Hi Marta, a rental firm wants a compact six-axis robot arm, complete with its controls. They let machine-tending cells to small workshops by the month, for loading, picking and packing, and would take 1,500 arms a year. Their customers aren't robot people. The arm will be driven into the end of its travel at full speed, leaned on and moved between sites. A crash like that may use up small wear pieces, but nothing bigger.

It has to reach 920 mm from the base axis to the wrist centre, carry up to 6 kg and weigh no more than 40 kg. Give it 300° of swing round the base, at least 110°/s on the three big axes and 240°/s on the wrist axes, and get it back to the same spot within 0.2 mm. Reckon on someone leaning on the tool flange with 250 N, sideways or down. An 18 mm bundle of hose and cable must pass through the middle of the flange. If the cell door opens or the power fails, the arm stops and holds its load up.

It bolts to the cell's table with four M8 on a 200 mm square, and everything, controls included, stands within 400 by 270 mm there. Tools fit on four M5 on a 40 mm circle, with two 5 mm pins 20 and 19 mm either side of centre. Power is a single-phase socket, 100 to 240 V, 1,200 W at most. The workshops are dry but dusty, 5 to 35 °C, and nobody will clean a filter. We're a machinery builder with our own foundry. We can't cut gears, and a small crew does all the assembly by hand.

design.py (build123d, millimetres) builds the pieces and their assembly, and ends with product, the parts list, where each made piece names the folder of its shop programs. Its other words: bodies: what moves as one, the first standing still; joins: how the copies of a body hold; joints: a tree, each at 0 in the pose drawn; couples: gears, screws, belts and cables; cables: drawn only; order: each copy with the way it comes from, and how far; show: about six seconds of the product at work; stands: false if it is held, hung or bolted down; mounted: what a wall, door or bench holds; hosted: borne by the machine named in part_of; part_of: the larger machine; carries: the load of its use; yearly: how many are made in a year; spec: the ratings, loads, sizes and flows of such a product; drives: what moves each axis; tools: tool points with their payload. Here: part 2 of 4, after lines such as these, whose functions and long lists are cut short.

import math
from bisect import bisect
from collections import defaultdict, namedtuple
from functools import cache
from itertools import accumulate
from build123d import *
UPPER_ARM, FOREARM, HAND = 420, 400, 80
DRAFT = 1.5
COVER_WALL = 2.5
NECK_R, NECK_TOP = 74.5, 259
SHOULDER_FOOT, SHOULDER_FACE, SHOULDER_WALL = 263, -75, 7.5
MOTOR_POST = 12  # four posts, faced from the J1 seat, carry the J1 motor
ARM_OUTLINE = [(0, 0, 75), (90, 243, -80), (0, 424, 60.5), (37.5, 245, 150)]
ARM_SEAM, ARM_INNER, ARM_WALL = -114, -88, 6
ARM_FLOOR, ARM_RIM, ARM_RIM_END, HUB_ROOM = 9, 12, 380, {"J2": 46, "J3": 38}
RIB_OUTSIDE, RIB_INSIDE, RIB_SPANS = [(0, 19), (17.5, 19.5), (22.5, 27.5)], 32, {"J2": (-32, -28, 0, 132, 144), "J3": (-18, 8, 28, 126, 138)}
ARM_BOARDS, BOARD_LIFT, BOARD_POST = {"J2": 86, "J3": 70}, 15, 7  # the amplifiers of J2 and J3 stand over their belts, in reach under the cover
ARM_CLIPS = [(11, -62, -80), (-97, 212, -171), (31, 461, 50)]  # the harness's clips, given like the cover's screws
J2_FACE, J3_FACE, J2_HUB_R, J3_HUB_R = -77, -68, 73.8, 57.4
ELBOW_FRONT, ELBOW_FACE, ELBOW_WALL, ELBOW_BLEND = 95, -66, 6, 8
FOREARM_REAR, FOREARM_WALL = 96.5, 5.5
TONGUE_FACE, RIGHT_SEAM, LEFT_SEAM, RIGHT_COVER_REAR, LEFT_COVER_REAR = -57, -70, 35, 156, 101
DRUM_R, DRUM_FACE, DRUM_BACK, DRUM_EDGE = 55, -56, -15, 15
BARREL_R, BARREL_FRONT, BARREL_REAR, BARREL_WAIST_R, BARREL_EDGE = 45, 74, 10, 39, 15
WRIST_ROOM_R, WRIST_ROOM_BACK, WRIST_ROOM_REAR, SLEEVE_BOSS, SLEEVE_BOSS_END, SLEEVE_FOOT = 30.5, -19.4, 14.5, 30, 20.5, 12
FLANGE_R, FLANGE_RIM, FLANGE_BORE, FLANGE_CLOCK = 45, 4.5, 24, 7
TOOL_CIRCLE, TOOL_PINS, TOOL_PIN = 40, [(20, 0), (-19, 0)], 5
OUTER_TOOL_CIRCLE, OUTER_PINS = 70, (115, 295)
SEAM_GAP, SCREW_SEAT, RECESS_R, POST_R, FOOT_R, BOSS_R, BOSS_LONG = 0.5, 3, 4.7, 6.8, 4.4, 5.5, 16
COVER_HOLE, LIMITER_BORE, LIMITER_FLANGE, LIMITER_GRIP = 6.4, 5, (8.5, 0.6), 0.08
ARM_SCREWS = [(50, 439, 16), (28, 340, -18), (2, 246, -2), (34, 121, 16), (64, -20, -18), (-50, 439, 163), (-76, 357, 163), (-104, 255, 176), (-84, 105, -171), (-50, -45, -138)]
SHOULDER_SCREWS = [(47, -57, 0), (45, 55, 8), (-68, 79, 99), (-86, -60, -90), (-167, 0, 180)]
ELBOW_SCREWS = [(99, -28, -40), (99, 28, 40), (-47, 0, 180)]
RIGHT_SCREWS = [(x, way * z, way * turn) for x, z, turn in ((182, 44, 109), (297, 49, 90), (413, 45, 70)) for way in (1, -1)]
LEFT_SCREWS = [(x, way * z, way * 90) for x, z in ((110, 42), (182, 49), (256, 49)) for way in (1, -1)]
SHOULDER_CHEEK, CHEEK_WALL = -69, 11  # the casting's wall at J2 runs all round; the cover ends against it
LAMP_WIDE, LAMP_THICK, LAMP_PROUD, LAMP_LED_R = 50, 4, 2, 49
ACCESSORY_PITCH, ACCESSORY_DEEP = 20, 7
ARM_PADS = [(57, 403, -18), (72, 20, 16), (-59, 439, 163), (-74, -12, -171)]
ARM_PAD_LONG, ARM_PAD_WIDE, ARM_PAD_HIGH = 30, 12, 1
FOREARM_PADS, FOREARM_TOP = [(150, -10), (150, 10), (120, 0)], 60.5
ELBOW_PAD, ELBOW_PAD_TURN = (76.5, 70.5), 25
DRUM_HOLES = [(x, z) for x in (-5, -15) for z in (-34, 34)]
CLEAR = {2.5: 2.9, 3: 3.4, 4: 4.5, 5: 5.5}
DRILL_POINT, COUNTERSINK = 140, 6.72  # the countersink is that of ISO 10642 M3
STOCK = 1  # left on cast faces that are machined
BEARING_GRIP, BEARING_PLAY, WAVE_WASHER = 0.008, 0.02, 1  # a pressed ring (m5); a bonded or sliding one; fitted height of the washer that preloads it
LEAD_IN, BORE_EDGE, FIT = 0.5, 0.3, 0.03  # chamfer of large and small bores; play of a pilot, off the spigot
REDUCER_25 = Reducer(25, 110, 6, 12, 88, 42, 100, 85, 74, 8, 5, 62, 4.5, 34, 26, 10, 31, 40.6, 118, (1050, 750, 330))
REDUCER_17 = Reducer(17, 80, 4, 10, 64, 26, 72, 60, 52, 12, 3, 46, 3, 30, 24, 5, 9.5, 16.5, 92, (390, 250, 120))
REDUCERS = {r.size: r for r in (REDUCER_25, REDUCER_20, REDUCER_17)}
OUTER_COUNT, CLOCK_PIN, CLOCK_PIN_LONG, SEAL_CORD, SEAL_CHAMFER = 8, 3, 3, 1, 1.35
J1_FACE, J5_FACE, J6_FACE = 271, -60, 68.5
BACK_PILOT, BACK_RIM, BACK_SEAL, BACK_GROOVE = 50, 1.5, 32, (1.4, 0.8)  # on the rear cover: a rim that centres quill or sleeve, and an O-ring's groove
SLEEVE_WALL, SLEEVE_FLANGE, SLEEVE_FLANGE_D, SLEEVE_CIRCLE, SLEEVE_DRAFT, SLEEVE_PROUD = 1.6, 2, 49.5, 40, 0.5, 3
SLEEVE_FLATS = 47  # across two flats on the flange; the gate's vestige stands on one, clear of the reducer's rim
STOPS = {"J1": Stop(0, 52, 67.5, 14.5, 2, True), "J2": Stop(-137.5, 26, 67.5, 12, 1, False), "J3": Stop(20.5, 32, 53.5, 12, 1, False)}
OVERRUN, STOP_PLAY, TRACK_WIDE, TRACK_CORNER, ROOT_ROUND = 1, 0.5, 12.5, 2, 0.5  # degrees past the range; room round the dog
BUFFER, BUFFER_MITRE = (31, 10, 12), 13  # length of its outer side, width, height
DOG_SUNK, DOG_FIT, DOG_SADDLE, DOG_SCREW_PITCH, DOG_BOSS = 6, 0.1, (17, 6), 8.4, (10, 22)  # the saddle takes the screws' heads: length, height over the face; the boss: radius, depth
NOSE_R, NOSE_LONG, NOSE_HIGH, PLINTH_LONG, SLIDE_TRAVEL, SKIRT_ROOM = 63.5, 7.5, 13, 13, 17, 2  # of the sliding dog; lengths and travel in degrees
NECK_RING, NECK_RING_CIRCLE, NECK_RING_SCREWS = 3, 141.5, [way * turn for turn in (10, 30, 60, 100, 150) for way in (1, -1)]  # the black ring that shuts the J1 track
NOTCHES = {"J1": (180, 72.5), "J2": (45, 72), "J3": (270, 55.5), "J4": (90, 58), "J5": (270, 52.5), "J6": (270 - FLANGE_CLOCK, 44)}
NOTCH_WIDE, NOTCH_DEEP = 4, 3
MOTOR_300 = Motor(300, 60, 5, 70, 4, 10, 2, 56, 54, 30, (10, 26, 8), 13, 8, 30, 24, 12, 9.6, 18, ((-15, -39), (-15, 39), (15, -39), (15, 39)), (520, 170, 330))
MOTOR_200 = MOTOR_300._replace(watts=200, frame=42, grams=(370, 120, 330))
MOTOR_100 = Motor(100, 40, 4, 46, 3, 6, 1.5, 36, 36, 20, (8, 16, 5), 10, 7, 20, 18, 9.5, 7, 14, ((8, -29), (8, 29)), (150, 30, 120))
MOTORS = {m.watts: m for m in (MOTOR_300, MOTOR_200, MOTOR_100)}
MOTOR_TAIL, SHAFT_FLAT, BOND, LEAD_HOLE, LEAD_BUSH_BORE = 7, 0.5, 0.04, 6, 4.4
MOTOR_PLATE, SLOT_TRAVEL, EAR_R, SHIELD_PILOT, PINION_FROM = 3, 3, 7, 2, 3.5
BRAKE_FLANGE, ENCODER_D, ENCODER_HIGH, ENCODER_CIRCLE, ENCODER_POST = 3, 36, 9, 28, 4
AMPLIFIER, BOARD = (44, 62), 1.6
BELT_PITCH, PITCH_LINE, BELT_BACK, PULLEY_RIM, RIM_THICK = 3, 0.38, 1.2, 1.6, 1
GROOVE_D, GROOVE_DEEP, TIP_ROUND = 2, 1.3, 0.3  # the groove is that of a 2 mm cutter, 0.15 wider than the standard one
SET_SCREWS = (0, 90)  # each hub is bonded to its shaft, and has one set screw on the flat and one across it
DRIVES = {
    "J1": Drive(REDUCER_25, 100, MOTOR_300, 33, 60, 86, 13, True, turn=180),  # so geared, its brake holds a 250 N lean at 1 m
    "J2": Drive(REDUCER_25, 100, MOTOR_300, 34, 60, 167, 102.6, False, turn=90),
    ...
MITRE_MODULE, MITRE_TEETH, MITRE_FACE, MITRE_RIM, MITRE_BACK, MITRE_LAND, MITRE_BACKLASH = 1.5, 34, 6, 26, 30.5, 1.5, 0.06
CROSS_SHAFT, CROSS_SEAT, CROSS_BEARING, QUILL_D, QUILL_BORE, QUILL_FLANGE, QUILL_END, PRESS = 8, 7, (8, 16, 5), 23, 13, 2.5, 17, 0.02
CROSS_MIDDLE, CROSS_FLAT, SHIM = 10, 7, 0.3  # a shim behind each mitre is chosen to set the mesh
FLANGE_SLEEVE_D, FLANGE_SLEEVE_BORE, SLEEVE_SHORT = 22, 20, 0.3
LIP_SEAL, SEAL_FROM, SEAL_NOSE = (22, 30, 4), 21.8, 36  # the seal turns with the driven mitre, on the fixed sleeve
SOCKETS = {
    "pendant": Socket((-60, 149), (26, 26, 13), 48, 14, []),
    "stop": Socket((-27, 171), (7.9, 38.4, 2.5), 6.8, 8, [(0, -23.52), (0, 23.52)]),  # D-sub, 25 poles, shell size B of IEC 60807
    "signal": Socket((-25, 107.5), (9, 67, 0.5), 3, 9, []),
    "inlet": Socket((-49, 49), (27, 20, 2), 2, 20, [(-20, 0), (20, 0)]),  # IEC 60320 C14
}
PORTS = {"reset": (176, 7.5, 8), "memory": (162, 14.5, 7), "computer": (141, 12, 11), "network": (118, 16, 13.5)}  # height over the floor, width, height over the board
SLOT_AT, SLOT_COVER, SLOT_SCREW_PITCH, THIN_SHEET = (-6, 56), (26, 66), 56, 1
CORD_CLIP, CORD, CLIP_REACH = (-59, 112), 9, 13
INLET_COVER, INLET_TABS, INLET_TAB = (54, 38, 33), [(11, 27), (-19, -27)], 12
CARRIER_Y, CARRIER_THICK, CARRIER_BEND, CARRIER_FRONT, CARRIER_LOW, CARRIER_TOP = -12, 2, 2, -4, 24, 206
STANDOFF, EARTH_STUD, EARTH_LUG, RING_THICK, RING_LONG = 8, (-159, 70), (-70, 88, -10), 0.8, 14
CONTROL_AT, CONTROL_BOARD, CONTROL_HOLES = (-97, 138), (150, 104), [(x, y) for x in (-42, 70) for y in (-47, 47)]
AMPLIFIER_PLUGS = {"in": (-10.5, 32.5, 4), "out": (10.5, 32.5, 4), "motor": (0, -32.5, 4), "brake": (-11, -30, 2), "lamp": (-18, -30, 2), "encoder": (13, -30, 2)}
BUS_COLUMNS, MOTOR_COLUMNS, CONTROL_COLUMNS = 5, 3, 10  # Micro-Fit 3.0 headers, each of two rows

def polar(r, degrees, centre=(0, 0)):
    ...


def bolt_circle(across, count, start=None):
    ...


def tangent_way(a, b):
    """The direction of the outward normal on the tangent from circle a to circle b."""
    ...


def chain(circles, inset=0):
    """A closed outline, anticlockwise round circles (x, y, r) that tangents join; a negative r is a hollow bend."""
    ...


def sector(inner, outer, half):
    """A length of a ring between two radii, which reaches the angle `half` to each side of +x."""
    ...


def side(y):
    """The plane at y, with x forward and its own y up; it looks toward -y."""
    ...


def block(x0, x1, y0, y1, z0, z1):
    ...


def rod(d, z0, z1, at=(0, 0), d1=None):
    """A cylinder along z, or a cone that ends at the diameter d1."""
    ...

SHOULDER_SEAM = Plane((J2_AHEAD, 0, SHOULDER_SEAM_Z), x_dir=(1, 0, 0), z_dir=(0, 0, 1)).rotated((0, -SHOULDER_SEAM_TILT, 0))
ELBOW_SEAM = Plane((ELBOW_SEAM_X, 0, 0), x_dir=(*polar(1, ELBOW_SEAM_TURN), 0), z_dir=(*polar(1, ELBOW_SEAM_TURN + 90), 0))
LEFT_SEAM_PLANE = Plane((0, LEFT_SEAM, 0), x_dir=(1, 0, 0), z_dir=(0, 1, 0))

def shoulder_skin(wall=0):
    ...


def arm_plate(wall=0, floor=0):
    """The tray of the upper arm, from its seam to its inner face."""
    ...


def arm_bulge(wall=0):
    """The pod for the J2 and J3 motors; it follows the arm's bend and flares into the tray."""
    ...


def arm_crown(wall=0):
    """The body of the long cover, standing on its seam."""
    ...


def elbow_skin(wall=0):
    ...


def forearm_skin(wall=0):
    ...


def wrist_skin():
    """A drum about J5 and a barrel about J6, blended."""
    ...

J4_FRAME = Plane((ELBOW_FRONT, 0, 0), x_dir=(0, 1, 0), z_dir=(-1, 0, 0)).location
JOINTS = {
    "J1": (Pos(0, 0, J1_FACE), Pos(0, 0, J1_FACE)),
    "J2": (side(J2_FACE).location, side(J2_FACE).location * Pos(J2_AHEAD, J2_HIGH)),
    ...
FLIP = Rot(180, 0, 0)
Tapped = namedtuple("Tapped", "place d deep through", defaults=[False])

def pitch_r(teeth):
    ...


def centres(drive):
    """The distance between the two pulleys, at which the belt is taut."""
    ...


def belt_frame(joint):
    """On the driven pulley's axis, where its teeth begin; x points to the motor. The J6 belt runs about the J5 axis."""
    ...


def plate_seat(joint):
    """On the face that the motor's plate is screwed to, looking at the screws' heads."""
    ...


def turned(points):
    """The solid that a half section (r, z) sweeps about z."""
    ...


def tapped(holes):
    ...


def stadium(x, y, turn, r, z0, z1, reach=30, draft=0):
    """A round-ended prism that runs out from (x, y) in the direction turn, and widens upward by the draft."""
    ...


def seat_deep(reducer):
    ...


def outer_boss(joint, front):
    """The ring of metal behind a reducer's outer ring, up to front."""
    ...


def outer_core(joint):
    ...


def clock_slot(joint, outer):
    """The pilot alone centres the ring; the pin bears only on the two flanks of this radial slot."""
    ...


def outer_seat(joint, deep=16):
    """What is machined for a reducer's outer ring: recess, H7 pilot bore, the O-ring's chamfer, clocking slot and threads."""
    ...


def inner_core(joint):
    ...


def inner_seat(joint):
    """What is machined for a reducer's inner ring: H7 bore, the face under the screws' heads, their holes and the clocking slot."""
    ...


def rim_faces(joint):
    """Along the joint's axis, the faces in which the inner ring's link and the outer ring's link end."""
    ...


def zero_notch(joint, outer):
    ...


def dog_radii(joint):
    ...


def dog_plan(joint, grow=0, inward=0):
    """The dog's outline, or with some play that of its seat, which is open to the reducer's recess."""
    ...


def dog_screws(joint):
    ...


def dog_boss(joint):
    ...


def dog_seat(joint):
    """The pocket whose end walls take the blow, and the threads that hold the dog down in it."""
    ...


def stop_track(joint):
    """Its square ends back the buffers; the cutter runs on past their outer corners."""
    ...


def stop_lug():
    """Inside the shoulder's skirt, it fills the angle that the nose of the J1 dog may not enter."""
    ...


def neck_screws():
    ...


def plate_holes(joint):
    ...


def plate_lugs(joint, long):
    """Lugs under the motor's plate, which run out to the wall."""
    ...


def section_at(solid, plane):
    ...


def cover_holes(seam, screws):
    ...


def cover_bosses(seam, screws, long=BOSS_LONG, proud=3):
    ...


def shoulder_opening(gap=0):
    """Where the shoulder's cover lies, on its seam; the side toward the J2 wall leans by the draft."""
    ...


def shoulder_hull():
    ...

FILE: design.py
@cache
def shoulder_core():
    r, floor = DRIVES["J1"].reducer, J1_FACE + DRIVES["J1"].reducer.wall + STOCK
    with BuildPart() as core:
        add(shoulder_skin(SHOULDER_WALL))
        add(block(-100, 200, SHOULDER_FACE + CHEEK_WALL, 100, floor, 500), mode=Mode.INTERSECT)
        extrude(Face(section_at(core.part, SHOULDER_SEAM.offset(-3))), 5, dir=SHOULDER_SEAM.z_dir)  # blunts the inner lip of the seam
        add(cover_bosses(SHOULDER_SEAM, SHOULDER_SCREWS), mode=Mode.SUBTRACT)
        add([plate_seat("J1") * rod(MOTOR_POST + 3, -50, STOCK, at, d1=MOTOR_POST) for at in DRIVES["J1"].motor.slots], mode=Mode.SUBTRACT)
        add(SHOULDER_SEAM * shoulder_opening())
        add([outer_boss("J2", 0), dog_boss("J2")], mode=Mode.SUBTRACT)
        skirt = turned([(0, 245), (85, 245), (85, SHOULDER_FOOT - STOCK), (NECK_R - 6, SHOULDER_FOOT - STOCK), (NECK_R - 7, J1_FACE + SKIRT_ROOM), (r.ring / 2 + 3, J1_FACE + SKIRT_ROOM), (r.ring / 2, J1_FACE - STOCK), (0, J1_FACE - STOCK)])
        add([skirt - stop_lug(), inner_core("J1"), outer_core("J2"), block(-70, 185, -125, SHOULDER_FACE - STOCK, 275, 500)])
    return core.part


@cache
def make_shoulder():
    with BuildPart() as shoulder:
        add(shoulder_hull())
        add(shoulder_core(), mode=Mode.SUBTRACT)
        add([rod(170, 250, SHOULDER_FOOT), rod(DRIVES["J1"].reducer.ring + 10, 250, J1_FACE), block(-70, 185, -80, SHOULDER_FACE, 270, 500)], mode=Mode.SUBTRACT)
        add([*inner_seat("J1"), *outer_seat("J2"), *dog_seat("J2"), zero_notch("J1", False), zero_notch("J2", True)], mode=Mode.SUBTRACT)
        add([hole.place * rod(MOTOR_POST + 2, 0, 2 * STOCK) for hole in plate_holes("J1")], mode=Mode.SUBTRACT)
        add(tapped(plate_holes("J1") + cover_holes(SHOULDER_SEAM, SHOULDER_SCREWS)), mode=Mode.SUBTRACT)
    return shoulder.part


def arm_pad_frames():
    return [side(ARM_SEAM).location * Pos(x, z, -ARM_PAD_WIDE / 2) * Rot(0, 0, turn) * Rot(0, 90, 0) * Pos(0, 0, ARM_PAD_HIGH) for x, z, turn in ARM_PADS]


def arm_pad_holes():
    return [Tapped(frame * Pos(0, step * ACCESSORY_PITCH / 2), 4, ACCESSORY_DEEP) for frame in arm_pad_frames() for step in (1, -1)]


def board_frame(joint):
    """Under an amplifier of the upper arm; its bus plugs face the hub."""
    return belt_frame(joint) * Pos(ARM_BOARDS[joint], 0, BOARD_LIFT) * Rot(0, 0, 90)


def board_holes(joint):
    return [Tapped(board_frame(joint) * Pos(*at), 3, 7.5) for at in bolt_circle(ENCODER_CIRCLE, 2, 0)]


def board_posts():
    return [hole.place * rod(BOARD_POST + 1, hole.place.position.Y - ARM_INNER - 6, STOCK, d1=BOARD_POST) for joint in ARM_BOARDS for hole in board_holes(joint)]


def clip_holes():
    return [Tapped(side(ARM_SEAM).location * Pos(x, z) * Rot(0, 0, turn - 90), 3, 7) for x, z, turn in ARM_CLIPS]


def arm_band(outer, inner, z0, z1):
    """What lies between two insets of the arm's outline, and two heights over its seam."""
    return side(ARM_SEAM) * Solid.extrude(Pos(0, 0, z0) * Face(chain(ARM_OUTLINE, outer), [chain(ARM_OUTLINE, inner)]), (0, 0, z1 - z0))


@cache
def rib_body():
    return Solid.make_loft([side(ARM_SEAM - high) * chain(ARM_OUTLINE, inset) for high, inset in RIB_OUTSIDE], ruled=True)


@cache
def arm_rails(joint):
    """The two ribs between a hub and the pod, and under them the rails that join them to the tray's rim."""
    (start, foot, rise, fall, end), hub = RIB_SPANS[joint], JOINTS[joint][0].position
    top, deep = RIB_OUTSIDE[-1][0] + 1, ARM_SEAM - ARM_INNER - 30
    along = side(ARM_SEAM).location * Pos(hub.X, hub.Z) * Rot(0, 0, DRIVES[joint].way)
    with BuildPart() as rails:
        add([rib_body(), arm_band(ARM_WALL - 1, RIB_INSIDE + 1, deep, STOCK)])
        add([side(ARM_SEAM) * Solid.extrude(Pos(0, 0, deep) * Face(chain(ARM_OUTLINE, RIB_INSIDE)), (0, 0, top - deep)), along * rod(2 * HUB_ROOM[joint], deep, top)], mode=Mode.SUBTRACT)
        with BuildSketch(Plane(along * Rot(90, 0, 0))):
            Polygon((start, deep), (end - 30, deep), (end, -20), (end, STOCK), (fall, top), (rise, top), (foot, STOCK), (start, STOCK), align=None)
        extrude(amount=90, both=True, mode=Mode.INTERSECT)
    return rails.part


@cache
def arm_hull():
    with BuildPart() as hull:
        add([arm_plate(), arm_bulge()])
        for joint, r in (("J2", J2_HUB_R), ("J3", J3_HUB_R)):
            long = JOINTS[joint][0].position.Y - ARM_INNER + 2
            add(JOINTS[joint][0] * rod(2 * r - (long + STOCK) * 0.04, -STOCK, long, d1=2 * r))
        for x, z, turn in ARM_PADS:
            with BuildSketch(side(ARM_SEAM - 2).location * Pos(x, z) * Rot(0, 0, turn) * Pos(ARM_PAD_HIGH - 3.3, 0)):
                RectangleRounded(7, ARM_PAD_LONG, 1.5)
            extrude(amount=-ARM_PAD_WIDE - 2, taper=DRAFT)
        add(side(ARM_SEAM) * Solid.extrude(Face(chain(ARM_OUTLINE, RIB_OUTSIDE[0][1] - 2)), (0, 0, RIB_OUTSIDE[-1][0] + 2)))
    return hull.part


@cache
def arm_core():
    seam = side(ARM_SEAM)
    with BuildPart() as core:
        add(arm_plate(ARM_WALL, ARM_FLOOR))
        add(block(-150, 150, -130, -80, -80, ARM_RIM_END), mode=Mode.SUBTRACT)
        add([arm_plate(ARM_RIM, ARM_FLOOR), arm_bulge(ARM_WALL)])
        add([JOINTS[joint][0] * rod(2 * r, DRIVES[joint].reducer.wall + STOCK, 30) for joint, r in HUB_ROOM.items()])
        add(cover_bosses(seam, ARM_SCREWS + ARM_CLIPS, 23, 5) + plate_lugs("J3", 14), mode=Mode.SUBTRACT)
        add([lug & block(-200, 200, -200, 0, 0, 300) for lug in plate_lugs("J2", 16)], mode=Mode.SUBTRACT)
        add([inner_core("J2"), inner_core("J3"), seam * Solid.extrude(Pos(0, 0, STOCK) * Face(chain(ARM_OUTLINE, -8)), (0, 0, RIB_OUTSIDE[-1][0] + 8))])
        add([arm_rails("J2"), arm_rails("J3"), *board_posts()], mode=Mode.SUBTRACT)
    return core.part


def lamp_notch():
    top = ARM_OUTLINE[2]
    return side(ARM_SEAM) * block(-LAMP_WIDE / 2, LAMP_WIDE / 2, top[1] + 40, top[1] + 70, -LAMP_THICK, 5)


def lug_strokes(joint):
    """On each side of a motor's plate: from, to, and the side."""
    along, across = zip(*DRIVES[joint].motor.slots)
    return [(min(along) - SLOT_TRAVEL, max(along) + SLOT_TRAVEL, y) for y in (min(across), max(across))]


def plate_clearing(joint):
    """Where the cutter faces the lugs of a motor's plate."""
    return [plate_seat(joint) * stadium(start, y, 0, 8, 0, 28, end - start) for start, end, y in lug_strokes(joint)]


@cache
def make_upper_arm():
    with BuildPart() as arm:
        add(arm_hull())
        add(arm_core(), mode=Mode.SUBTRACT)
        add([arm_band(-5, RIB_OUTSIDE[0][1] - 0.5, 0, 5), *(hole.place * rod(BOARD_POST + 1, 0, 2) for joint in ARM_BOARDS for hole in board_holes(joint)), lamp_notch(), *(JOINTS[joint][0] * rod(152, -3, 0) for joint in ("J2", "J3"))], mode=Mode.SUBTRACT)
        add(inner_seat("J2") + inner_seat("J3") + plate_clearing("J2") + plate_clearing("J3"), mode=Mode.SUBTRACT)
        add([cut for joint in ("J2", "J3") for cut in (stop_track(joint), zero_notch(joint, False))], mode=Mode.SUBTRACT)
        add(tapped(plate_holes("J2") + plate_holes("J3") + cover_holes(side(ARM_SEAM), ARM_SCREWS) + arm_pad_holes() + board_holes("J2") + board_holes("J3") + clip_holes()), mode=Mode.SUBTRACT)
    return arm.part


ELBOW_PAD_FRAME = Pos(*ELBOW_PAD) * Rot(0, 0, -ELBOW_PAD_TURN) * Rot(-90, 0, 0)


def elbow_pad_holes():
    return [Tapped(ELBOW_PAD_FRAME * Pos(0, step * ACCESSORY_PITCH / 2), 4, ELBOW_WALL + 4, True) for step in (1, -1)]


@cache
def elbow_hull():
    with BuildPart() as hull:
        add(elbow_skin())
        add(side(-10) * rod(2 * J3_HUB_R, 0, -10 - ELBOW_FACE + 3))
        fillet(hull.edges(Select.NEW), ELBOW_BLEND)
        with BuildSketch(ELBOW_PAD_FRAME * Pos(0, 0, -5)):
            SlotCenterToCenter(ACCESSORY_PITCH, 12, rotation=90)
        extrude(amount=5, taper=15)
    return hull.part


@cache
def elbow_core():
    wall = ELBOW_FRONT - DRIVES["J4"].reducer.wall - STOCK
    with BuildPart() as core:
        add(elbow_skin(ELBOW_WALL))
        add([block(wall, 120, -80, 80, -80, 80), outer_boss("J3", 0), dog_boss("J3")], mode=Mode.SUBTRACT)
        add(cover_bosses(ELBOW_SEAM, ELBOW_SCREWS) + plate_lugs("J4", 20), mode=Mode.SUBTRACT)
        add([ELBOW_SEAM * block(-70, 125, -66, 66, 0, 90), outer_core("J3"), inner_core("J4"), J4_FRAME * rod(132, -20, -STOCK), side(ELBOW_FACE - STOCK) * rod(124, 0, 15)])
    return core.part


@cache
def make_elbow():
    with BuildPart() as elbow:
        add(elbow_hull())
        add(elbow_core(), mode=Mode.SUBTRACT)
        add([J4_FRAME * rod(132, -5, 0), side(ELBOW_FACE) * rod(124, 0, 5)], mode=Mode.SUBTRACT)
        add([*outer_seat("J3"), *inner_seat("J4"), *plate_clearing("J4"), *dog_seat("J3"), zero_notch("J3", True), zero_notch("J4", False)], mode=Mode.SUBTRACT)
        add(tapped(plate_holes("J4") + cover_holes(ELBOW_SEAM, ELBOW_SCREWS) + elbow_pad_holes()), mode=Mode.SUBTRACT)
    return elbow.part


def side_opening(rear, gap=0):
    """Where a forearm cover lies, on its seam; its rear end leans by the draft."""
    return Solid.extrude(Face(Wire.make_polygon([(rear + gap, -68, gap), (465, -68, gap), (465, -68, 42), (rear + gap - 1, -68, 42)])), (0, 136, 0))


def forearm_pad_holes():
    return [Tapped(Pos(x, y, FOREARM_TOP), 4, ACCESSORY_DEEP + 0.5, True) for x, y in FOREARM_PADS]


@cache
def forearm_hull():
    (x, right), (_, left), single = FOREARM_PADS
    with BuildPart() as hull:
        add(forearm_skin())
        with BuildSketch(Plane.XY.offset(FOREARM_TOP - 3)):
            with Locations((x, 0)):
                SlotCenterToCenter(left - right, 13, rotation=90)
            with Locations(single):
                Circle(6.5)
        extrude(amount=3, taper=15)
    return hull.part


@cache
def forearm_core():
    r = DRIVES["J5"].reducer
    with BuildPart() as core:
        add(forearm_skin(FOREARM_WALL))
        lip = Solid.extrude(Face(section_at(core.part, side(RIGHT_SEAM + 2.5))), (0, -4, 0))
        add(lip & block(RIGHT_COVER_REAR, 230, -80, 0, -70, 70))  # blunts the inner lip of the seam
        add([block(80, LEFT_COVER_REAR - 0.5, -80, 80, -80, 80), JOINTS["J5"][0] * rod(r.outside + 8, -5, r.wall + STOCK), block(110, 160, -17, 17, FOREARM_TOP - ACCESSORY_DEEP, 70)], mode=Mode.SUBTRACT)
        add(cover_bosses(side(RIGHT_SEAM), RIGHT_SCREWS[:2]) + cover_bosses(side(RIGHT_SEAM), RIGHT_SCREWS[2:], 13) + cover_bosses(LEFT_SEAM_PLANE, LEFT_SCREWS), mode=Mode.SUBTRACT)
        add(plate_lugs("J5", 13) + plate_lugs("J6", 13), mode=Mode.SUBTRACT)
        add([side(RIGHT_SEAM - STOCK) * side_opening(RIGHT_COVER_REAR), LEFT_SEAM_PLANE * side_opening(LEFT_COVER_REAR)])
        add(outer_boss("J4", 0), mode=Mode.SUBTRACT)
        add([outer_core("J4"), inner_core("J5"), block(75, FOREARM_REAR - STOCK, -66, 66, -66, 66)])
    return core.part


@cache
def make_forearm():
    with BuildPart() as forearm:
        add(forearm_hull())
        add(forearm_core(), mode=Mode.SUBTRACT)
        add([block(90, FOREARM_REAR, -70, 70, -70, 70), JOINTS["J5"][0] * rod(DRIVES["J5"].reducer.outside + 2, -5, 0), side(RIGHT_SEAM) * block(RIGHT_COVER_REAR, 465, -68, 68, 0, 2 * STOCK)], mode=Mode.SUBTRACT)
        add([*outer_seat("J4"), *inner_seat("J5"), *plate_clearing("J5"), *plate_clearing("J6"), zero_notch("J4", True), zero_notch("J5", False)], mode=Mode.SUBTRACT)
        add(tapped(plate_holes("J5") + plate_holes("J6") + cover_holes(side(RIGHT_SEAM), RIGHT_SCREWS) + cover_holes(LEFT_SEAM_PLANE, LEFT_SCREWS) + forearm_pad_holes()), mode=Mode.SUBTRACT)
    return forearm.part


@cache
def wrist_hull():
    return wrist_skin()


@cache
def wrist_core():
    r, bore, boss = WRIST_ROOM_R, FLANGE_SLEEVE_BORE / 2 - STOCK, SLEEVE_BOSS / 2
    barrel = turned([(0, 0), (bore, 0), (bore, SLEEVE_BOSS_END), (boss, SLEEVE_BOSS_END), (boss + 1, WRIST_ROOM_REAR), (r - 10, WRIST_ROOM_REAR), (r, WRIST_ROOM_REAR + 9), (r, 45), (0, 45)])
    with BuildPart() as core:
        add([Plane.YZ * barrel, side(WRIST_ROOM_BACK) * rod(2 * r - 3, 0, 20), outer_core("J5"), outer_core("J6")])
        add([side(DRUM_FACE - STOCK) * rod(2 * DRUM_R + 6, 0, 15), Plane.YZ * rod(2 * BARREL_R + 6, BARREL_FRONT + STOCK, BARREL_FRONT + 16)])
    return core.part


def drum_holes():
    return [Tapped(Pos(x, DRUM_BACK - 0.6, z) * Rot(-90, 0, 0), 4, ACCESSORY_DEEP) for x, z in DRUM_HOLES]


@cache
def make_wrist():
    with BuildPart() as wrist:
        add(wrist_hull())
        add(wrist_core(), mode=Mode.SUBTRACT)
        add([side(DRUM_FACE) * rod(2 * DRUM_R + 6, 0, 5), Plane.YZ * rod(2 * BARREL_R + 6, BARREL_FRONT, BARREL_FRONT + 5)], mode=Mode.SUBTRACT)
        add([*outer_seat("J5"), *outer_seat("J6"), zero_notch("J5", True), zero_notch("J6", True)], mode=Mode.SUBTRACT)
        add([Plane.YZ * rod(FLANGE_SLEEVE_BORE, 0, SLEEVE_FOOT), Plane.YZ * rod(FLANGE_SLEEVE_D, SLEEVE_FOOT, SLEEVE_BOSS_END)], mode=Mode.SUBTRACT)
        add(tapped(drum_holes()), mode=Mode.SUBTRACT)
    return wrist.part


# ======================================================================== moulded covers, each standing on its seam

@cache
def cover_bodies(name):
    """A cover's outer body, its room, where it lies, and its screws."""
    if name == "arm":
        return arm_crown(), arm_crown(COVER_WALL), block(-200, 200, -200, 600, SEAM_GAP, 50), ARM_SCREWS
    skin, seam, opening, screws = {
        "shoulder": (shoulder_skin, SHOULDER_SEAM, shoulder_opening(SEAM_GAP), SHOULDER_SCREWS),
        "elbow": (elbow_skin, ELBOW_SEAM, block(-200, 200, -200, 200, SEAM_GAP, 100), ELBOW_SCREWS),
        "right": (forearm_skin, side(RIGHT_SEAM), side_opening(RIGHT_COVER_REAR, SEAM_GAP), RIGHT_SCREWS),
        "left": (forearm_skin, LEFT_SEAM_PLANE, side_opening(LEFT_COVER_REAR, SEAM_GAP), LEFT_SCREWS),
    }[name]
    return seam.to_local_coords(skin()), seam.to_local_coords(skin(COVER_WALL)), opening, screws


@cache
def cover_outside(name):
    skin, _, opening, screws = cover_bodies(name)
    with BuildPart() as outside:
        add(skin)
        add([stadium(x, y, turn, RECESS_R, SCREW_SEAT, 70, draft=1) for x, y, turn in screws], mode=Mode.SUBTRACT)
    return outside.part


@cache
def cover_inside(name):
    _, room, _, screws = cover_bodies(name)
    with BuildPart() as inside:
        add(room)
        add([stadium(x, y, turn, POST_R, -1, 70, draft=1) for x, y, turn in screws], mode=Mode.SUBTRACT)
    return inside.part


def cover_feet(name):
    return [rod(2 * FOOT_R, 0, SEAM_GAP + 0.5, (x, y)) for x, y, _ in cover_bodies(name)[3]]


def cover_screw_holes(name):
    return [rod(COVER_HOLE, -1, SCREW_SEAT + 1, (x, y)) for x, y, _ in cover_bodies(name)[3]]


@cache
def cover(name):
    with BuildPart() as shell:
        add(cover_outside(name))
        add(cover_bodies(name)[2], mode=Mode.INTERSECT)
        add(cover_inside(name), mode=Mode.SUBTRACT)
        add(cover_feet(name))
        add(cover_screw_holes(name), mode=Mode.SUBTRACT)
    return shell.part


def make_shoulder_cover():
    return cover("shoulder")


def make_arm_cover():
    return cover("arm")


def make_elbow_cover():
    return cover("elbow")


def make_right_cover():
    return cover("right")


def make_left_cover():
    return cover("left")


@cache
def make_limiter():
    with BuildPart() as limiter:
        add([rod(COVER_HOLE + LIMITER_GRIP, 0, SCREW_SEAT), rod(LIMITER_FLANGE[0], SCREW_SEAT, SCREW_SEAT + LIMITER_FLANGE[1])])
        chamfer(limiter.edges().sort_by(Axis.Z)[0], BORE_EDGE)
        Hole(LIMITER_BORE / 2)
    return limiter.part


@cache
def lens_body():
    """An arc that fills the notch in the arm's rim, with a tab that takes the lamp."""
    r = ARM_OUTLINE[2][2]
    with BuildPart() as lens:
        with BuildSketch() as face:
            Circle(r + LAMP_PROUD)
            Circle(r - ARM_WALL - 1, mode=Mode.SUBTRACT)
            with Locations((0, r)):
                Rectangle(LAMP_WIDE - 0.2, 40, mode=Mode.INTERSECT)
            with Locations((0, LAMP_LED_R + 2)):
                RectangleRounded(12, 16, 2)
        extrude(amount=LAMP_THICK, taper=1)
    return lens.part


@cache
def make_lamp_lens():
    with BuildPart() as lens:
        add(lens_body())
        with Locations((0, LAMP_LED_R, LAMP_THICK)):
            Hole(1.53)
    return lens.part


# ======================================================================== the motor unit, in three sizes

def square(motor, grow=0):
    half = motor.square / 2 - motor.corner
    return Face(chain([(x * half, y * half, motor.corner + grow) for x, y in ((1, -1), (1, 1), (-1, 1), (-1, -1))]))


def motor_long(motor):
    return 2 * motor.shield + motor.frame


def frame_holes(motor):
    return [Tapped(end * Pos(x, y), motor.screw, 8.5) for end in (Pos(0, 0, 0), Pos(0, 0, -motor.frame) * FLIP) for x, y in bolt_circle(motor.circle, 4)]


def lead_hole_z(motor):
    return motor.spigot + LEAD_HOLE / 2 + 0.5 - motor.frame

@cache
def motor_frame_piece(motor):
    """A length of extruded square tube, bored for the stator."""
    with BuildPart() as frame:
        extrude(square(motor), motor.frame, dir=(0, 0, -1))
        Hole(motor.stator / 2)
        chamfer(frame.edges().filter_by(GeomType.CIRCLE).filter_by(lambda e: e.radius > motor.corner + 1), LEAD_IN)
        add(tapped(frame_holes(motor)), mode=Mode.SUBTRACT)
        add(Pos(0, 0, lead_hole_z(motor)) * Rot(-90, 0, 0) * rod(LEAD_HOLE, 0, motor.square), mode=Mode.SUBTRACT)
    return frame.part


def make_motor_frame_300():
    return motor_frame_piece(MOTOR_300)


def make_motor_frame_200():
    return motor_frame_piece(MOTOR_200)


def make_motor_frame_100():
    return motor_frame_piece(MOTOR_100)


@cache
def make_lead_bush():
    with BuildPart() as bush:
        add([rod(LEAD_HOLE - 2 * BOND, -3, 0), rod(LEAD_HOLE + 2, 0, 1)])
        Hole(LEAD_BUSH_BORE / 2)
    return bush.part


def bearing_z(motor):
    """Where the front bearing's inner side lies."""
    return -motor.shield - motor.spigot


@cache
def end_shield(motor):
    """The same piece closes both ends: a spigot into the frame, a bearing seat, and a pilot for plate or brake."""
    outside, wide = motor.bearing[1] + BEARING_PLAY, motor.bearing[2]
    with BuildPart() as shield:
        extrude(square(motor), motor.shield, dir=(0, 0, -1))
        add([rod(motor.pilot - FIT, 0, SHIELD_PILOT), rod(motor.stator - FIT, bearing_z(motor), -motor.shield)])
        add([rod(outside, bearing_z(motor), bearing_z(motor) + wide), rod(outside + 2 * LEAD_IN, bearing_z(motor), bearing_z(motor) + LEAD_IN, d1=outside)], mode=Mode.SUBTRACT)
        Hole(math.ceil(0.76 * outside) / 2)
        with PolarLocations(motor.circle / 2, 4, 45):
            Hole(CLEAR[motor.screw] / 2)
    return shield.part


def make_end_shield_60():
    return end_shield(MOTOR_300)


def make_end_shield_40():
    return end_shield(MOTOR_100)


def shaft_steps(motor):
    """Diameter, from and to of each length of the shaft, from its tail to its nose."""
    rear, inner = -motor_long(motor), bearing_z(motor)
    stations = [rear - motor.brake - 4.5, rear - SHIELD_PILOT, rear - inner + WAVE_WASHER, inner, PINION_FROM, motor.teeth_from + motor.teeth_wide]
    seat = motor.bearing[0] + BEARING_GRIP
    return list(zip((MOTOR_TAIL - 0.02, seat, motor.core, seat, motor.shaft - 0.02), stations, stations[1:]))


@cache
def motor_shaft(motor):
    steps = shaft_steps(motor)
    with BuildPart() as shaft:
        add([rod(*step) for step in steps])
        chamfer([shaft.edges().sort_by(Axis.Z)[k] for k in (0, -1)], LEAD_IN)
        add([block(d / 2 + 0.01 - SHAFT_FLAT, d, -d, d, z0 + (z0 > 0) * 0.5 - (z0 < 0), z1 + (z0 > 0) - (z0 < 0) * 0.5) for d, z0, z1 in (steps[0], steps[-1])], mode=Mode.SUBTRACT)
    return shaft.part


def make_motor_shaft_300():
    return motor_shaft(MOTOR_300)


def make_motor_shaft_200():
    return motor_shaft(MOTOR_200)


def make_motor_shaft_100():
    return motor_shaft(MOTOR_100)


@cache
def make_stator(watts):
    """Twelve wound teeth in a laminated ring, with the windings' heads at both ends."""
    motor = MOTORS[watts]
    half = motor.frame / 2 - motor.spigot - 0.5
    with BuildPart() as stator:
        Cylinder((motor.stator - BOND) / 2, 2 * half - 12)
        Cylinder(motor.stator / 2 - 3.5, 2 * half)
        Hole(motor.air / 2)
        with PolarLocations(motor.air / 2, 12, 15):
            Box(motor.air / 6, 1.5, 2 * half, mode=Mode.SUBTRACT)
    return stator.part


@cache
def make_rotor(watts):
    """Ten magnets on a steel sleeve."""
    motor = MOTORS[watts]
    with BuildPart() as rotor:
        Cylinder(motor.air / 2 - 0.5, motor.frame - 2 * motor.spigot - 13)
        Hole((motor.core + BOND) / 2)
        with PolarLocations(motor.air / 2, 10):
            Box(4, 1, motor.frame, mode=Mode.SUBTRACT)
    return rotor.part


def keyed_bore(z0, z1):
    """The D-shaped bore of a hub on the motor's tail."""
    return rod(MOTOR_TAIL + 0.02, z0, z1) & block(-MOTOR_TAIL, MOTOR_TAIL / 2 - SHAFT_FLAT + 0.02, -MOTOR_TAIL, MOTOR_TAIL, z0, z1)


def brake_holes(motor):
    return [Tapped(Pos(0, way * ENCODER_CIRCLE / 2, motor.brake), 2.5, 5, True) for way in (1, -1)]


@cache
def make_brake(watts):
    motor = MOTORS[watts]
    with BuildPart() as brake:
        extrude(square(motor), BRAKE_FLANGE, dir=(0, 0, 1))
        add(rod(motor.square - 4, 0, motor.brake))
        add([rod(motor.pilot, 0, SHIELD_PILOT + 0.2), rod(motor.square - 10, 6, 9), rod(13, 0, motor.brake), *tapped(brake_holes(motor))], mode=Mode.SUBTRACT)
        add([rod(CLEAR[motor.screw], 0, BRAKE_FLANGE, at) for at in bolt_circle(motor.circle, 4)], mode=Mode.SUBTRACT)
    return brake.part


@cache
def make_brake_disc(watts):
    with BuildPart() as disc:
        add([rod(12, 3, 14), rod(MOTORS[watts].square - 12, 6.2, 8.8)])
        add(keyed_bore(0, 20), mode=Mode.SUBTRACT)
    return disc.part


def encoder_holes():
    return [Tapped(Pos(way * ENCODER_CIRCLE / 2, 0, ENCODER_HIGH + ENCODER_POST), 3, 8, True) for way in (1, -1)]


@cache
def make_encoder():
    with BuildPart() as encoder:
        add([rod(ENCODER_D, 0, ENCODER_HIGH), *(rod(5.5, 0, ENCODER_HIGH + ENCODER_POST, at) for at in bolt_circle(ENCODER_CIRCLE, 2, 0))])
        add([rod(21, 0, 6.5), *(rod(CLEAR[2.5], 0, ENCODER_HIGH, at) for at in bolt_circle(ENCODER_CIRCLE, 2)), *tapped(encoder_holes())], mode=Mode.SUBTRACT)
    return encoder.part


@cache
def make_encoder_disc():
    with BuildPart() as disc:
        add([rod(11, 0.5, 5), rod(20, 4.8, 5.8)])
        add(keyed_bore(0, 4.5), mode=Mode.SUBTRACT)
    return disc.part


@cache
def motor_plate(motor):
    """Slots let it slide to tension the belt."""
    half = motor.square / 2 - motor.corner
    circles = [(x * half, y * half, motor.corner + 1) for x in (1, -1) for y in (1, -1)] + [(x, y, EAR_R) for x, y in motor.slots]
    with BuildPart() as plate:
        with BuildSketch():
            add(Face(chain(sorted(circles, key=lambda c: math.atan2(c[1], c[0])))))
            Circle(motor.pilot / 2 + 0.1, mode=Mode.SUBTRACT)
            with PolarLocations(motor.circle / 2, 4, 45):
                Circle(CLEAR[motor.screw] / 2, mode=Mode.SUBTRACT)
            with Locations(motor.slots):
                SlotCenterToCenter(SLOT_TRAVEL, CLEAR[4], mode=Mode.SUBTRACT)
        extrude(amount=MOTOR_PLATE)
    return plate.part


def make_motor_plate_60():
    return motor_plate(MOTOR_300)


def make_motor_plate_40():
    return motor_plate(MOTOR_100)


def pegs(plug, turn, columns):
    """The holes for the pegs of a right-angled Micro-Fit header, which opens toward +y when unturned."""
    middle, span = polar(4.7, turn - 90, plug), 1.5 * (columns - 1) - 2.15
    return [(polar(way * span, turn, middle), 3) for way in (1, -1)] if columns > 3 else [(middle, 3)]


def bare_board(size, holes, peg_holes):
    with BuildPart() as board:
        with BuildSketch():
            RectangleRounded(*size, 2)
            with Locations(holes):
                Circle(1.6, mode=Mode.SUBTRACT)
            for at, d in peg_holes:
                with Locations(at):
                    Circle(d / 2, mode=Mode.SUBTRACT)
        extrude(amount=BOARD)
    return board.part


@cache
def make_amplifier_board():
    return bare_board(AMPLIFIER, bolt_circle(ENCODER_CIRCLE, 2, 0),
                      pegs(AMPLIFIER_PLUGS["in"], 0, BUS_COLUMNS) + pegs(AMPLIFIER_PLUGS["out"], 0, BUS_COLUMNS) + pegs(AMPLIFIER_PLUGS["motor"], 180, MOTOR_COLUMNS))


# ======================================================================== pulleys and belts

# rounds: diameter, from, to of the plain lengths; teeth: from, to; the shaft's flat faces +x
Pulley = namedtuple("Pulley", "count bore rounds teeth screw screw_z")


def tip_r(teeth):
    return round(pitch_r(teeth) - PITCH_LINE, 2)


def rim_d(teeth):
    return math.floor(4 * (tip_r(teeth) + PULLEY_RIM)) / 2


def wheel(joint):
    """The driven pulley, in its joint's frame."""
    r, count = DRIVES[joint].reducer, DRIVES[joint].wheel
    rim, big = r.teeth_from - RIM_THICK, r.size > 17
    return Pulley(count, r.shaft, ((r.shaft + (12 if big else 8), r.shoulder, rim), (rim_d(count), rim, r.teeth_from)), (r.teeth_from, r.tip), 4 if big else 3, (r.shoulder + rim) / 2)


def pinion(joint):
    """The motor's pulley, in the motor's frame. Its rim and the driven pulley's lie on opposite sides of the belt."""
    drive = DRIVES[joint]
    m, start, end = drive.motor, drive.motor.teeth_from, drive.motor.teeth_from + drive.motor.teeth_wide
    rounds = ((m.hub, PINION_FROM, start - RIM_THICK), (rim_d(drive.pinion), start - RIM_THICK, start)) if drive.facing or drive.step else ((m.hub, PINION_FROM, start), (rim_d(drive.pinion), end, end + RIM_THICK))
    return Pulley(drive.pinion, m.shaft, rounds, (start, end), 4 if m.watts > 100 else 3, sum(rounds[0][1:]) / 2)


def cross_wheel():
    """The J6 belt's driven pulley, in the J5 frame; its boss bears on the cross shaft's outer bearing."""
    drive = DRIVES["J6"]
    start = drive.reducer.teeth_from + drive.step
    end = start + drive.motor.teeth_wide
    return Pulley(drive.wheel, CROSS_SHAFT, ((10.4, QUILL_END, start), (rim_d(drive.wheel), end, end + RIM_THICK), (16, end + RIM_THICK, end + 5.5)), (start, end), 3, end + 3.2)


def set_screw_holes(bore, outside, d, z):
    return [Tapped(Rot(0, 0, turn) * Pos(outside / 2, 0, z) * Rot(0, 90, 0), d, (outside - bore) / 2 + 1, True) for turn in SET_SCREWS]


def pulley_holes(p):
    return set_screw_holes(p.bore, next(d for d, z0, z1 in p.rounds if z0 < p.screw_z < z1), p.screw, p.screw_z)


def groove_r(teeth):
    return tip_r(teeth) - GROOVE_DEEP + GROOVE_D / 2


@cache
def pulley(p):
    with BuildPart() as part:
        with BuildSketch(Plane.XY.offset(p.teeth[0])) as teeth:
            Circle(tip_r(p.count))
            with PolarLocations(groove_r(p.count), p.count):
                Circle(GROOVE_D / 2, mode=Mode.SUBTRACT)
            fillet(teeth.vertices().filter_by(lambda v: abs(math.hypot(v.X, v.Y) - tip_r(p.count)) < 0.01), TIP_ROUND)
        extrude(amount=p.teeth[1] - p.teeth[0])
        add([rod(*length) for length in p.rounds])
        Hole(p.bore / 2)
        chamfer(part.edges().filter_by(GeomType.CIRCLE).filter_by(lambda e: abs(e.radius - p.bore / 2) < 0.01), BORE_EDGE)
        add(tapped(pulley_holes(p)), mode=Mode.SUBTRACT)
    return part.part


def make_wheel_60():
    return pulley(wheel("J2"))


def make_wheel_52():
    return pulley(wheel("J3"))


def make_wheel_44():
    return pulley(wheel("J4"))


def make_cross_wheel():
    return pulley(cross_wheel())


def make_pinion_33():
    return pulley(pinion("J1"))


def make_pinion_34():
    return pulley(pinion("J2"))


def make_pinion_27():
    return pulley(pinion("J4"))


def make_pinion_30():
    return pulley(pinion("J5"))


def belt_wide(joint):
    return round(DRIVES[joint].motor.teeth_wide - 0.7)


@cache
def make_belt(joint):
    """Its teeth are drawn on the two free runs; on the pulleys they lie in the grooves"""
    drive = DRIVES[joint]
    circles = [(0, 0, tip_r(drive.wheel)), (centres(drive), 0, tip_r(drive.pinion))]
    way = tangent_way(*circles)
    start, end = (Vector(polar(c[2] - 0.25, way, c)) for c in circles)
    spots = [start + (end - start).normalized() * s for s in range(9, int((end - start).length) - 7, BELT_PITCH)]
    with BuildPart() as belt:
        with BuildSketch(Plane.XY.offset((drive.motor.teeth_wide - belt_wide(joint)) / 2)):
            add(Face(chain(circles, -BELT_BACK), [chain(circles)]))
            with Locations([(p.X, run * p.Y) for p in spots for run in (1, -1)]):
                Circle(0.85)
        extrude(amount=belt_wide(joint))
    return belt.part


# ======================================================================== reducers, sleeves and the J6 train

def ring_holes(r):
    return [Tapped(Pos(x, y), r.screw, 2 * r.screw + 3, True) for x, y in bolt_circle(r.inner_circle, r.inner_count)]


def back_holes(r):
    return [Tapped(Pos(x, y, -r.long) * FLIP, 3, 5, True) for x, y in bolt_circle(SLEEVE_CIRCLE, 2)]


def race(r, play):
    """The V of the crossed roller bearing, downward."""
    ring, middle = r.ring / 2 + play, -r.gap - r.flange / 2
    return [(ring, middle + 2 + play), (ring + 2 + play, middle), (ring, middle - 2 - play)]


def cam_r(r):
    return round(1.27 * r.size - 0.9, 1)


@cache
def make_reducer_inner(size):
    """Circular spline and the bearing's inner ring, with a pilot and a clocking pin."""
    r = REDUCERS[size]
    shaft, pilot, top, step, middle, spline = r.shaft / 2 + 0.05, (r.spigot - FIT) / 2, r.shoulder - 0.5, 1 - seat_deep(r), -r.long / 2, cam_r(r) + 0.85
    with BuildPart() as ring:
        add(turned([(shaft, 0.3), (shaft + 2.2, 0.3), (shaft + 2.2, top), (pilot - LEAD_IN, top), (pilot, top - LEAD_IN), (pilot, 0), (r.ring / 2, 0), *race(r, 0), (r.ring / 2, step),
                    (r.body / 2 - 3, step), (r.body / 2 - 3, middle - 4), (spline, middle - 4), (spline, middle + 4.05), (shaft, middle + 4.05)]))
        add(rod(CLOCK_PIN - 0.02, 0, CLOCK_PIN_LONG, (r.inner_circle / 2, 0)))
        add(tapped(ring_holes(r)), mode=Mode.SUBTRACT)
    return ring.part


@cache
def make_reducer_outer(size):
    """Flexspline, the bearing's outer ring and the rear cover."""
    r = REDUCERS[size]
    shaft, pilot, step, middle, floor, cam = r.shaft / 2 + 0.05, (r.body - FIT) / 2, -seat_deep(r), -r.long / 2, 6 - r.long, cam_r(r) + 0.05
    with BuildPart() as ring:
        add(turned([(r.ring / 2 + 0.05, -r.gap), (r.outside / 2, -r.gap), (r.outside / 2, step), (pilot, step), (pilot, LEAD_IN - r.long), (pilot - LEAD_IN, -r.long), (shaft, -r.long),
                    (shaft, middle - 4.05), (shaft + 4, middle - 4.05), (shaft + 4, floor), (cam, floor), (cam, middle + 4), (cam + 0.75, middle + 4), (cam + 0.75, floor),
                    (r.body / 2 - 2.95, floor), (r.body / 2 - 2.95, step + 0.95), (r.ring / 2 + 0.05, step + 0.95), *race(r, 0.05)[::-1]]))
        add([rod(CLOCK_PIN - 0.02, step - CLOCK_PIN_LONG, step, (r.outer_circle / 2, 0)), rod(BACK_PILOT + 5, -r.long - BACK_RIM, -r.long) - rod(BACK_PILOT, -r.long - BACK_RIM, -r.long)])
        if r.shaft < BACK_SEAL:
            wide, deep = BACK_GROOVE
            add(rod(BACK_SEAL + 2 * wide, -r.long, deep - r.long) - rod(BACK_SEAL, -r.long, deep - r.long), mode=Mode.SUBTRACT)
        add([*(rod(CLEAR[r.screw], step, 0, at) for at in bolt_circle(r.outer_circle, OUTER_COUNT)), *tapped(back_holes(r))], mode=Mode.SUBTRACT)
    return ring.part


@cache
def make_wave_generator(size):
    """The hollow input shaft with its cam, a collar, and a flat for the set screw."""
    r = REDUCERS[size]
    with BuildPart() as shaft:
        add([rod(r.shaft - 0.02, 0.3 - r.long, r.tip), rod(r.shaft + 4, 0.5, r.shoulder), rod(2 * cam_r(r), -r.long / 2 - 4, 4 - r.long / 2)])
        Hole(r.bore / 2)
        add(block(r.shaft / 2 - SHAFT_FLAT, r.shaft, -10, 10, r.shoulder, r.tip), mode=Mode.SUBTRACT)
    return shaft.part


def sleeve_section(r):
    """Half section of a cable sleeve: a flange, and a tube that tapers by its draft."""
    long = r.long + r.tip + SLEEVE_PROUD
    root, taper = r.bore / 2 - 0.2, long * math.tan(math.radians(SLEEVE_DRAFT))
    return [(root - SLEEVE_WALL + 0.5, -SLEEVE_FLANGE), (SLEEVE_FLANGE_D / 2, -SLEEVE_FLANGE), (SLEEVE_FLANGE_D / 2 - 0.05, 0), (root, 0), (root - taper, long),
            (root - taper - SLEEVE_WALL, long), (root - SLEEVE_WALL, 0.5 - SLEEVE_FLANGE)]


def sleeve_flats():
    return [Rot(0, 0, turn) * block(SLEEVE_FLATS / 2, SLEEVE_FLANGE_D, -SLEEVE_FLANGE_D, SLEEVE_FLANGE_D, -SLEEVE_FLANGE - 1, 1) for turn in (0, 180)]


@cache
def cable_sleeve(r):
    """It keeps the cables off the spinning input shaft, and stands proud of the pulley."""
    with BuildPart() as sleeve:
        add(turned(sleeve_section(r)))
        add(sleeve_flats(), mode=Mode.SUBTRACT)
        with PolarLocations(SLEEVE_CIRCLE / 2, 2, 90):
            Hole(CLEAR[3] / 2)
    return sleeve.part


def make_long_sleeve():
    return cable_sleeve(REDUCER_25)


def make_short_sleeve():
    return cable_sleeve(REDUCER_17)


@cache
def make_flange_sleeve():
    """A hardened steel tube, bonded into the wrist. It lines the way for the user's hoses; the lip seal runs on its ground outside."""
    with BuildPart() as sleeve:
        add(rod(FLANGE_SLEEVE_D - BOND, SLEEVE_FOOT, HAND - SLEEVE_SHORT))
        chamfer(sleeve.edges().sort_by(Axis.Z)[0], LEAD_IN)
        Hole(FLANGE_SLEEVE_BORE / 2, HAND)
    return sleeve.part


@cache
def make_quill():
    """It stands in the J5 reducer's hollow shaft and carries the cross shaft's two sealed bearings: the inner one is bonded, the outer one slides on a wave washer."""
    end, outside, wide = REDUCER_17.long + QUILL_END, CROSS_BEARING[1] + BEARING_PLAY, CROSS_BEARING[2]
    with BuildPart() as quill:
        add([rod(BACK_PILOT - FIT, -QUILL_FLANGE, 0), rod(QUILL_D, 0, end)])
        Hole(QUILL_BORE / 2)
        add([rod(outside, -QUILL_FLANGE, wide - QUILL_FLANGE), rod(outside, end - wide - WAVE_WASHER, end)], mode=Mode.SUBTRACT)
        add([rod(outside + 2 * BORE_EDGE, -QUILL_FLANGE, BORE_EDGE - QUILL_FLANGE, d1=outside), rod(outside, end - BORE_EDGE, end, d1=outside + 2 * BORE_EDGE)], mode=Mode.SUBTRACT)
        with Locations(Pos(0, 0, -QUILL_FLANGE) * FLIP), PolarLocations(SLEEVE_CIRCLE / 2, 2, 90):
            CounterSinkHole(CLEAR[3] / 2, COUNTERSINK / 2, QUILL_FLANGE + 1, 90)
    return quill.part


def cross_shaft_steps():
    """Along z of the J5 frame."""
    shoulder = -REDUCER_17.long - QUILL_FLANGE
    stations = [shoulder - 8, shoulder, shoulder + CROSS_BEARING[2], QUILL_END - CROSS_BEARING[2], QUILL_END, cross_wheel().rounds[-1][2]]
    seat = CROSS_SHAFT + BEARING_GRIP
    return list(zip((CROSS_SEAT + PRESS, seat, CROSS_MIDDLE, seat, CROSS_SHAFT - 0.02), stations, stations[1:]))


@cache
def make_cross_shaft():
    steps = cross_shaft_steps()
    with BuildPart() as shaft:
        add([rod(*step) for step in steps])
        chamfer([shaft.edges().sort_by(Axis.Z)[k] for k in (0, -1)], LEAD_IN)
        add(block(CROSS_SHAFT / 2 - SHAFT_FLAT, CROSS_SHAFT, -5, 5, steps[-1][2] - CROSS_FLAT, steps[-1][2]), mode=Mode.SUBTRACT)
    return shaft.part


def mitre_point(r, turn, scale):
    """A point of the tooth form on the back cone, at radius r of the equivalent spur gear; the cones' apex is the origin."""
    pitch = MITRE_MODULE * MITRE_TEETH / 2
    out = (r * math.cos(turn) - pitch * math.sqrt(2)) / math.sqrt(2)
    return Vector(pitch + out, r * math.sin(turn), pitch - out) * scale


def mitre_gap():
    """One gap between involute teeth of 20 degrees, on +x."""
    pitch, pressure = MITRE_MODULE * MITRE_TEETH / math.sqrt(2), math.radians(20)
    involute = lambda angle: math.tan(angle) - angle
    half = lambda r: (math.pi * MITRE_MODULE / 2 + MITRE_BACKLASH) / (2 * pitch) + involute(math.acos(pitch * math.cos(pressure) / r)) - involute(pressure)
    wires = []
    for scale in (0.7, 1.15):
        left, right = ([mitre_point(r, way * half(r), scale) for r in (pitch - 1.25 * MITRE_MODULE, pitch, pitch + 1.3 * MITRE_MODULE)] for way in (1, -1))
        wires.append(Wire([Edge.make_three_point_arc(*left), Edge.make_line(left[2], right[2]), Edge.make_three_point_arc(*right[::-1]), Edge.make_line(right[0], left[0])]))
    return Solid.make_loft(wires, ruled=True)


def mitre_face():
    """Half section of the toothed side, from the floor inside the teeth out to the rim."""
    pitch = MITRE_MODULE * MITRE_TEETH / math.sqrt(2)
    tip, floor = mitre_point(pitch + MITRE_MODULE, 0, 1 - MITRE_FACE / pitch), mitre_point(pitch - 2 * MITRE_MODULE, 0, 1 - MITRE_FACE / pitch)
    return [(floor.X, floor.Z), (tip.X, tip.Z), (MITRE_RIM - 0.06, (MITRE_RIM - 0.06) * tip.Z / tip.X)]


@cache
def mitre_gear(bore, hub, end):
    """The driven one has a nose, which holds the lip seal."""
    face, gap = mitre_face(), mitre_gap()
    nose = [(bore / 2, SEAL_FROM), (SEAL_NOSE / 2, SEAL_FROM)] if hub > MITRE_RIM else [(bore / 2, face[0][1])]
    with BuildPart() as gear:
        add(turned([*nose, *face, (MITRE_RIM, MITRE_BACK - MITRE_LAND), (MITRE_RIM, MITRE_BACK), (hub / 2, MITRE_BACK), (hub / 2, end), (bore / 2, end)]))
        with PolarLocations(0, MITRE_TEETH):
            add(gap, mode=Mode.SUBTRACT)
    return gear.part


DRIVING_MITRE = CROSS_SEAT, 10.4, -J5_FACE - REDUCER_17.long - QUILL_FLANGE - SHIM  # bore, hub, end of the hub
DRIVEN_MITRE = REDUCER_17.shaft, REDUCER_17.shaft + 8, J6_FACE - REDUCER_17.long - REDUCER_17.shoulder - SHIM


def make_driving_mitre():
    return mitre_gear(*DRIVING_MITRE)


def mitre_holes():
    return set_screw_holes(*DRIVEN_MITRE[:2], 3, (MITRE_BACK + DRIVEN_MITRE[2]) / 2)


@cache
def make_driven_mitre():
    with BuildPart() as gear:
        add(mitre_gear(*DRIVEN_MITRE))
        add(tapped(mitre_holes()), mode=Mode.SUBTRACT)
    return gear.part


FLANGE_FRAME, FLANGE_HIGH = Plane.YZ.offset(J6_FACE).location, HAND - J6_FACE
FLANGE_SEAT = FLANGE_HIGH - 3.3


def flange_holes():
    return [*(Tapped(Pos(x, y, FLANGE_HIGH), 5, 9, True) for x, y in bolt_circle(TOOL_CIRCLE, 4)), *(Tapped(Pos(x, y, FLANGE_HIGH), 4, 5, True) for x, y in bolt_circle(OUTER_TOOL_CIRCLE, 4, 0))]


def flange_screws():
    return bolt_circle(REDUCER_17.inner_circle, REDUCER_17.inner_count, 180 / REDUCER_17.inner_count + FLANGE_CLOCK)


def flange_section():
    r, hub, bore, high = REDUCER_17, REDUCER_17.ring / 2 + 1, FLANGE_BORE / 2, FLANGE_HIGH
    return [(bore, r.shoulder), (r.spigot / 2, r.shoulder), (r.spigot / 2, LEAD_IN), (r.spigot / 2 + LEAD_IN, 0), (hub, 0), (hub, high - FLANGE_RIM), (FLANGE_R, high - FLANGE_RIM),
            (FLANGE_R, high - LEAD_IN), (FLANGE_R - LEAD_IN, high), (bore + LEAD_IN, high), (bore, high - LEAD_IN)]


@cache
def make_tool_flange():
    with BuildPart() as flange:
        add(turned(flange_section()))
        with Locations((0, 0, FLANGE_HIGH)):
            with Locations(flange_screws()):
                CounterBoreHole(CLEAR[3] / 2, 3, FLANGE_HIGH - FLANGE_SEAT)
            with Locations(TOOL_PINS):
                Hole(TOOL_PIN / 2)  # through, so that the reamer runs out
            with Locations([polar(OUTER_TOOL_CIRCLE / 2, turn) for turn in OUTER_PINS]):
                Hole(1.5)
        add(tapped(flange_holes()), mode=Mode.SUBTRACT)
        add([FLANGE_FRAME.inverse() * cut for cut in (clock_slot("J6", False), zero_notch("J6", False))], mode=Mode.SUBTRACT)
    return flange.part


# ======================================================================== the end stops

def dog_top(joint):
    return STOPS[joint].deep - rim_faces(joint)[1] - 1


@cache
def fixed_dog(joint):
    """A curved block; its two ends meet the buffers, and the screws' heads lie between them."""
    long, high = DOG_SADDLE
    with BuildPart() as dog:
        extrude(Pos(0, 0, -DOG_SUNK) * dog_plan(joint), DOG_SUNK + dog_top(joint), dir=(0, 0, 1))
        add(block(0, STOPS[joint].r, -long / 2, long / 2, high, dog_top(joint)), mode=Mode.SUBTRACT)
        fillet(dog.edges().filter_by(Axis.X).filter_by(lambda e: abs(e.center().Z - high) < 0.01), ROOT_ROUND)
        with Locations(dog_screws(joint)):
            Hole(CLEAR[4] / 2)
    return dog.part


def make_shoulder_dog():
    return fixed_dog("J2")


def make_elbow_dog():
    return fixed_dog("J3")


def nose_steps():
    """Outline, from and to of the plinth that stands in the neck ring's notch, and of the nose on it."""
    inner, shoulder = dog_radii("J1")[0], NECK_RING + STOP_PLAY
    return [(sector(inner, NOSE_R, PLINTH_LONG / 2), -STOP_PLAY, shoulder), (sector(inner, NOSE_R, NOSE_LONG / 2), shoulder, NOSE_HIGH)]


@cache
def make_sliding_dog():
    """It lies greased in the J1 track; its long body keeps it upright under the neck ring."""
    with BuildPart() as dog:
        extrude(Pos(0, 0, -STOPS["J1"].deep) * dog_plan("J1"), STOPS["J1"].deep - STOP_PLAY, dir=(0, 0, 1))
        for outline, z0, z1 in nose_steps():
            extrude(Pos(0, 0, z0) * Face(outline), z1 - z0, dir=(0, 0, 1))
        fillet(dog.edges().filter_by(GeomType.LINE).filter_by(lambda e: abs(e.center().Z - z0) < 0.01).sort_by(lambda e: abs(e.center().Y))[:2], ROOT_ROUND)
    return dog.part


@cache
def make_stop_buffer():
    """A length of extruded bar with mitred ends; its outer side lies on x = 0."""
    long, wide, high = BUFFER
    with BuildPart() as bar:
        with BuildSketch():
            Trapezoid(long, wide, 90 - BUFFER_MITRE, rotation=90, align=(Align.CENTER, Align.MIN))
        extrude(amount=high)
    return bar.part


@cache
def neck_ring_flat():
    """One notch lets the dog's nose through, and one the gauge pin."""
    turn, r = NOTCHES["J1"]
    with BuildSketch() as flat:
        Circle(NECK_R)
        Circle(REDUCER_25.outside / 2 + 0.5, mode=Mode.SUBTRACT)
        add(Face(sector(REDUCER_25.outside / 2 - 1, NOSE_R + 2 * STOP_PLAY, PLINTH_LONG / 2 + SLIDE_TRAVEL)), mode=Mode.SUBTRACT)
        add(Face(chain([(*polar(r + out, turn - STOPS["J1"].turn), NOTCH_WIDE / 2 + STOP_PLAY) for out in (0, NOTCH_WIDE)])), mode=Mode.SUBTRACT)
    return flat.face()


@cache
def make_neck_ring():
    with BuildPart() as ring:
        extrude(neck_ring_flat(), NECK_RING, dir=(0, 0, 1))
        with Locations((0, 0, NECK_RING)), Locations(neck_screws()):
            CounterSinkHole(CLEAR[3] / 2, COUNTERSINK / 2, NECK_RING + 1, 90)
    return ring.part


# ======================================================================== the controller

def panel_nuts():
    """Where the inlet cover, the slot cover and the cord's clip are screwed on."""
    return spread(SOCKETS["inlet"].at, INLET_TABS) + spread(SLOT_AT, [(0, way * SLOT_SCREW_PITCH / 2) for way in (1, -1)]) + [CORD_CLIP]


def port_y(name):
    return CONTROL_AT[1] - PORTS[name][0]


def port_u(name):
    """Across the panel, the middle of a socket that stands on the control board."""
    return -(CARRIER_Y + STANDOFF + BOARD + PORTS[name][2] / 2)
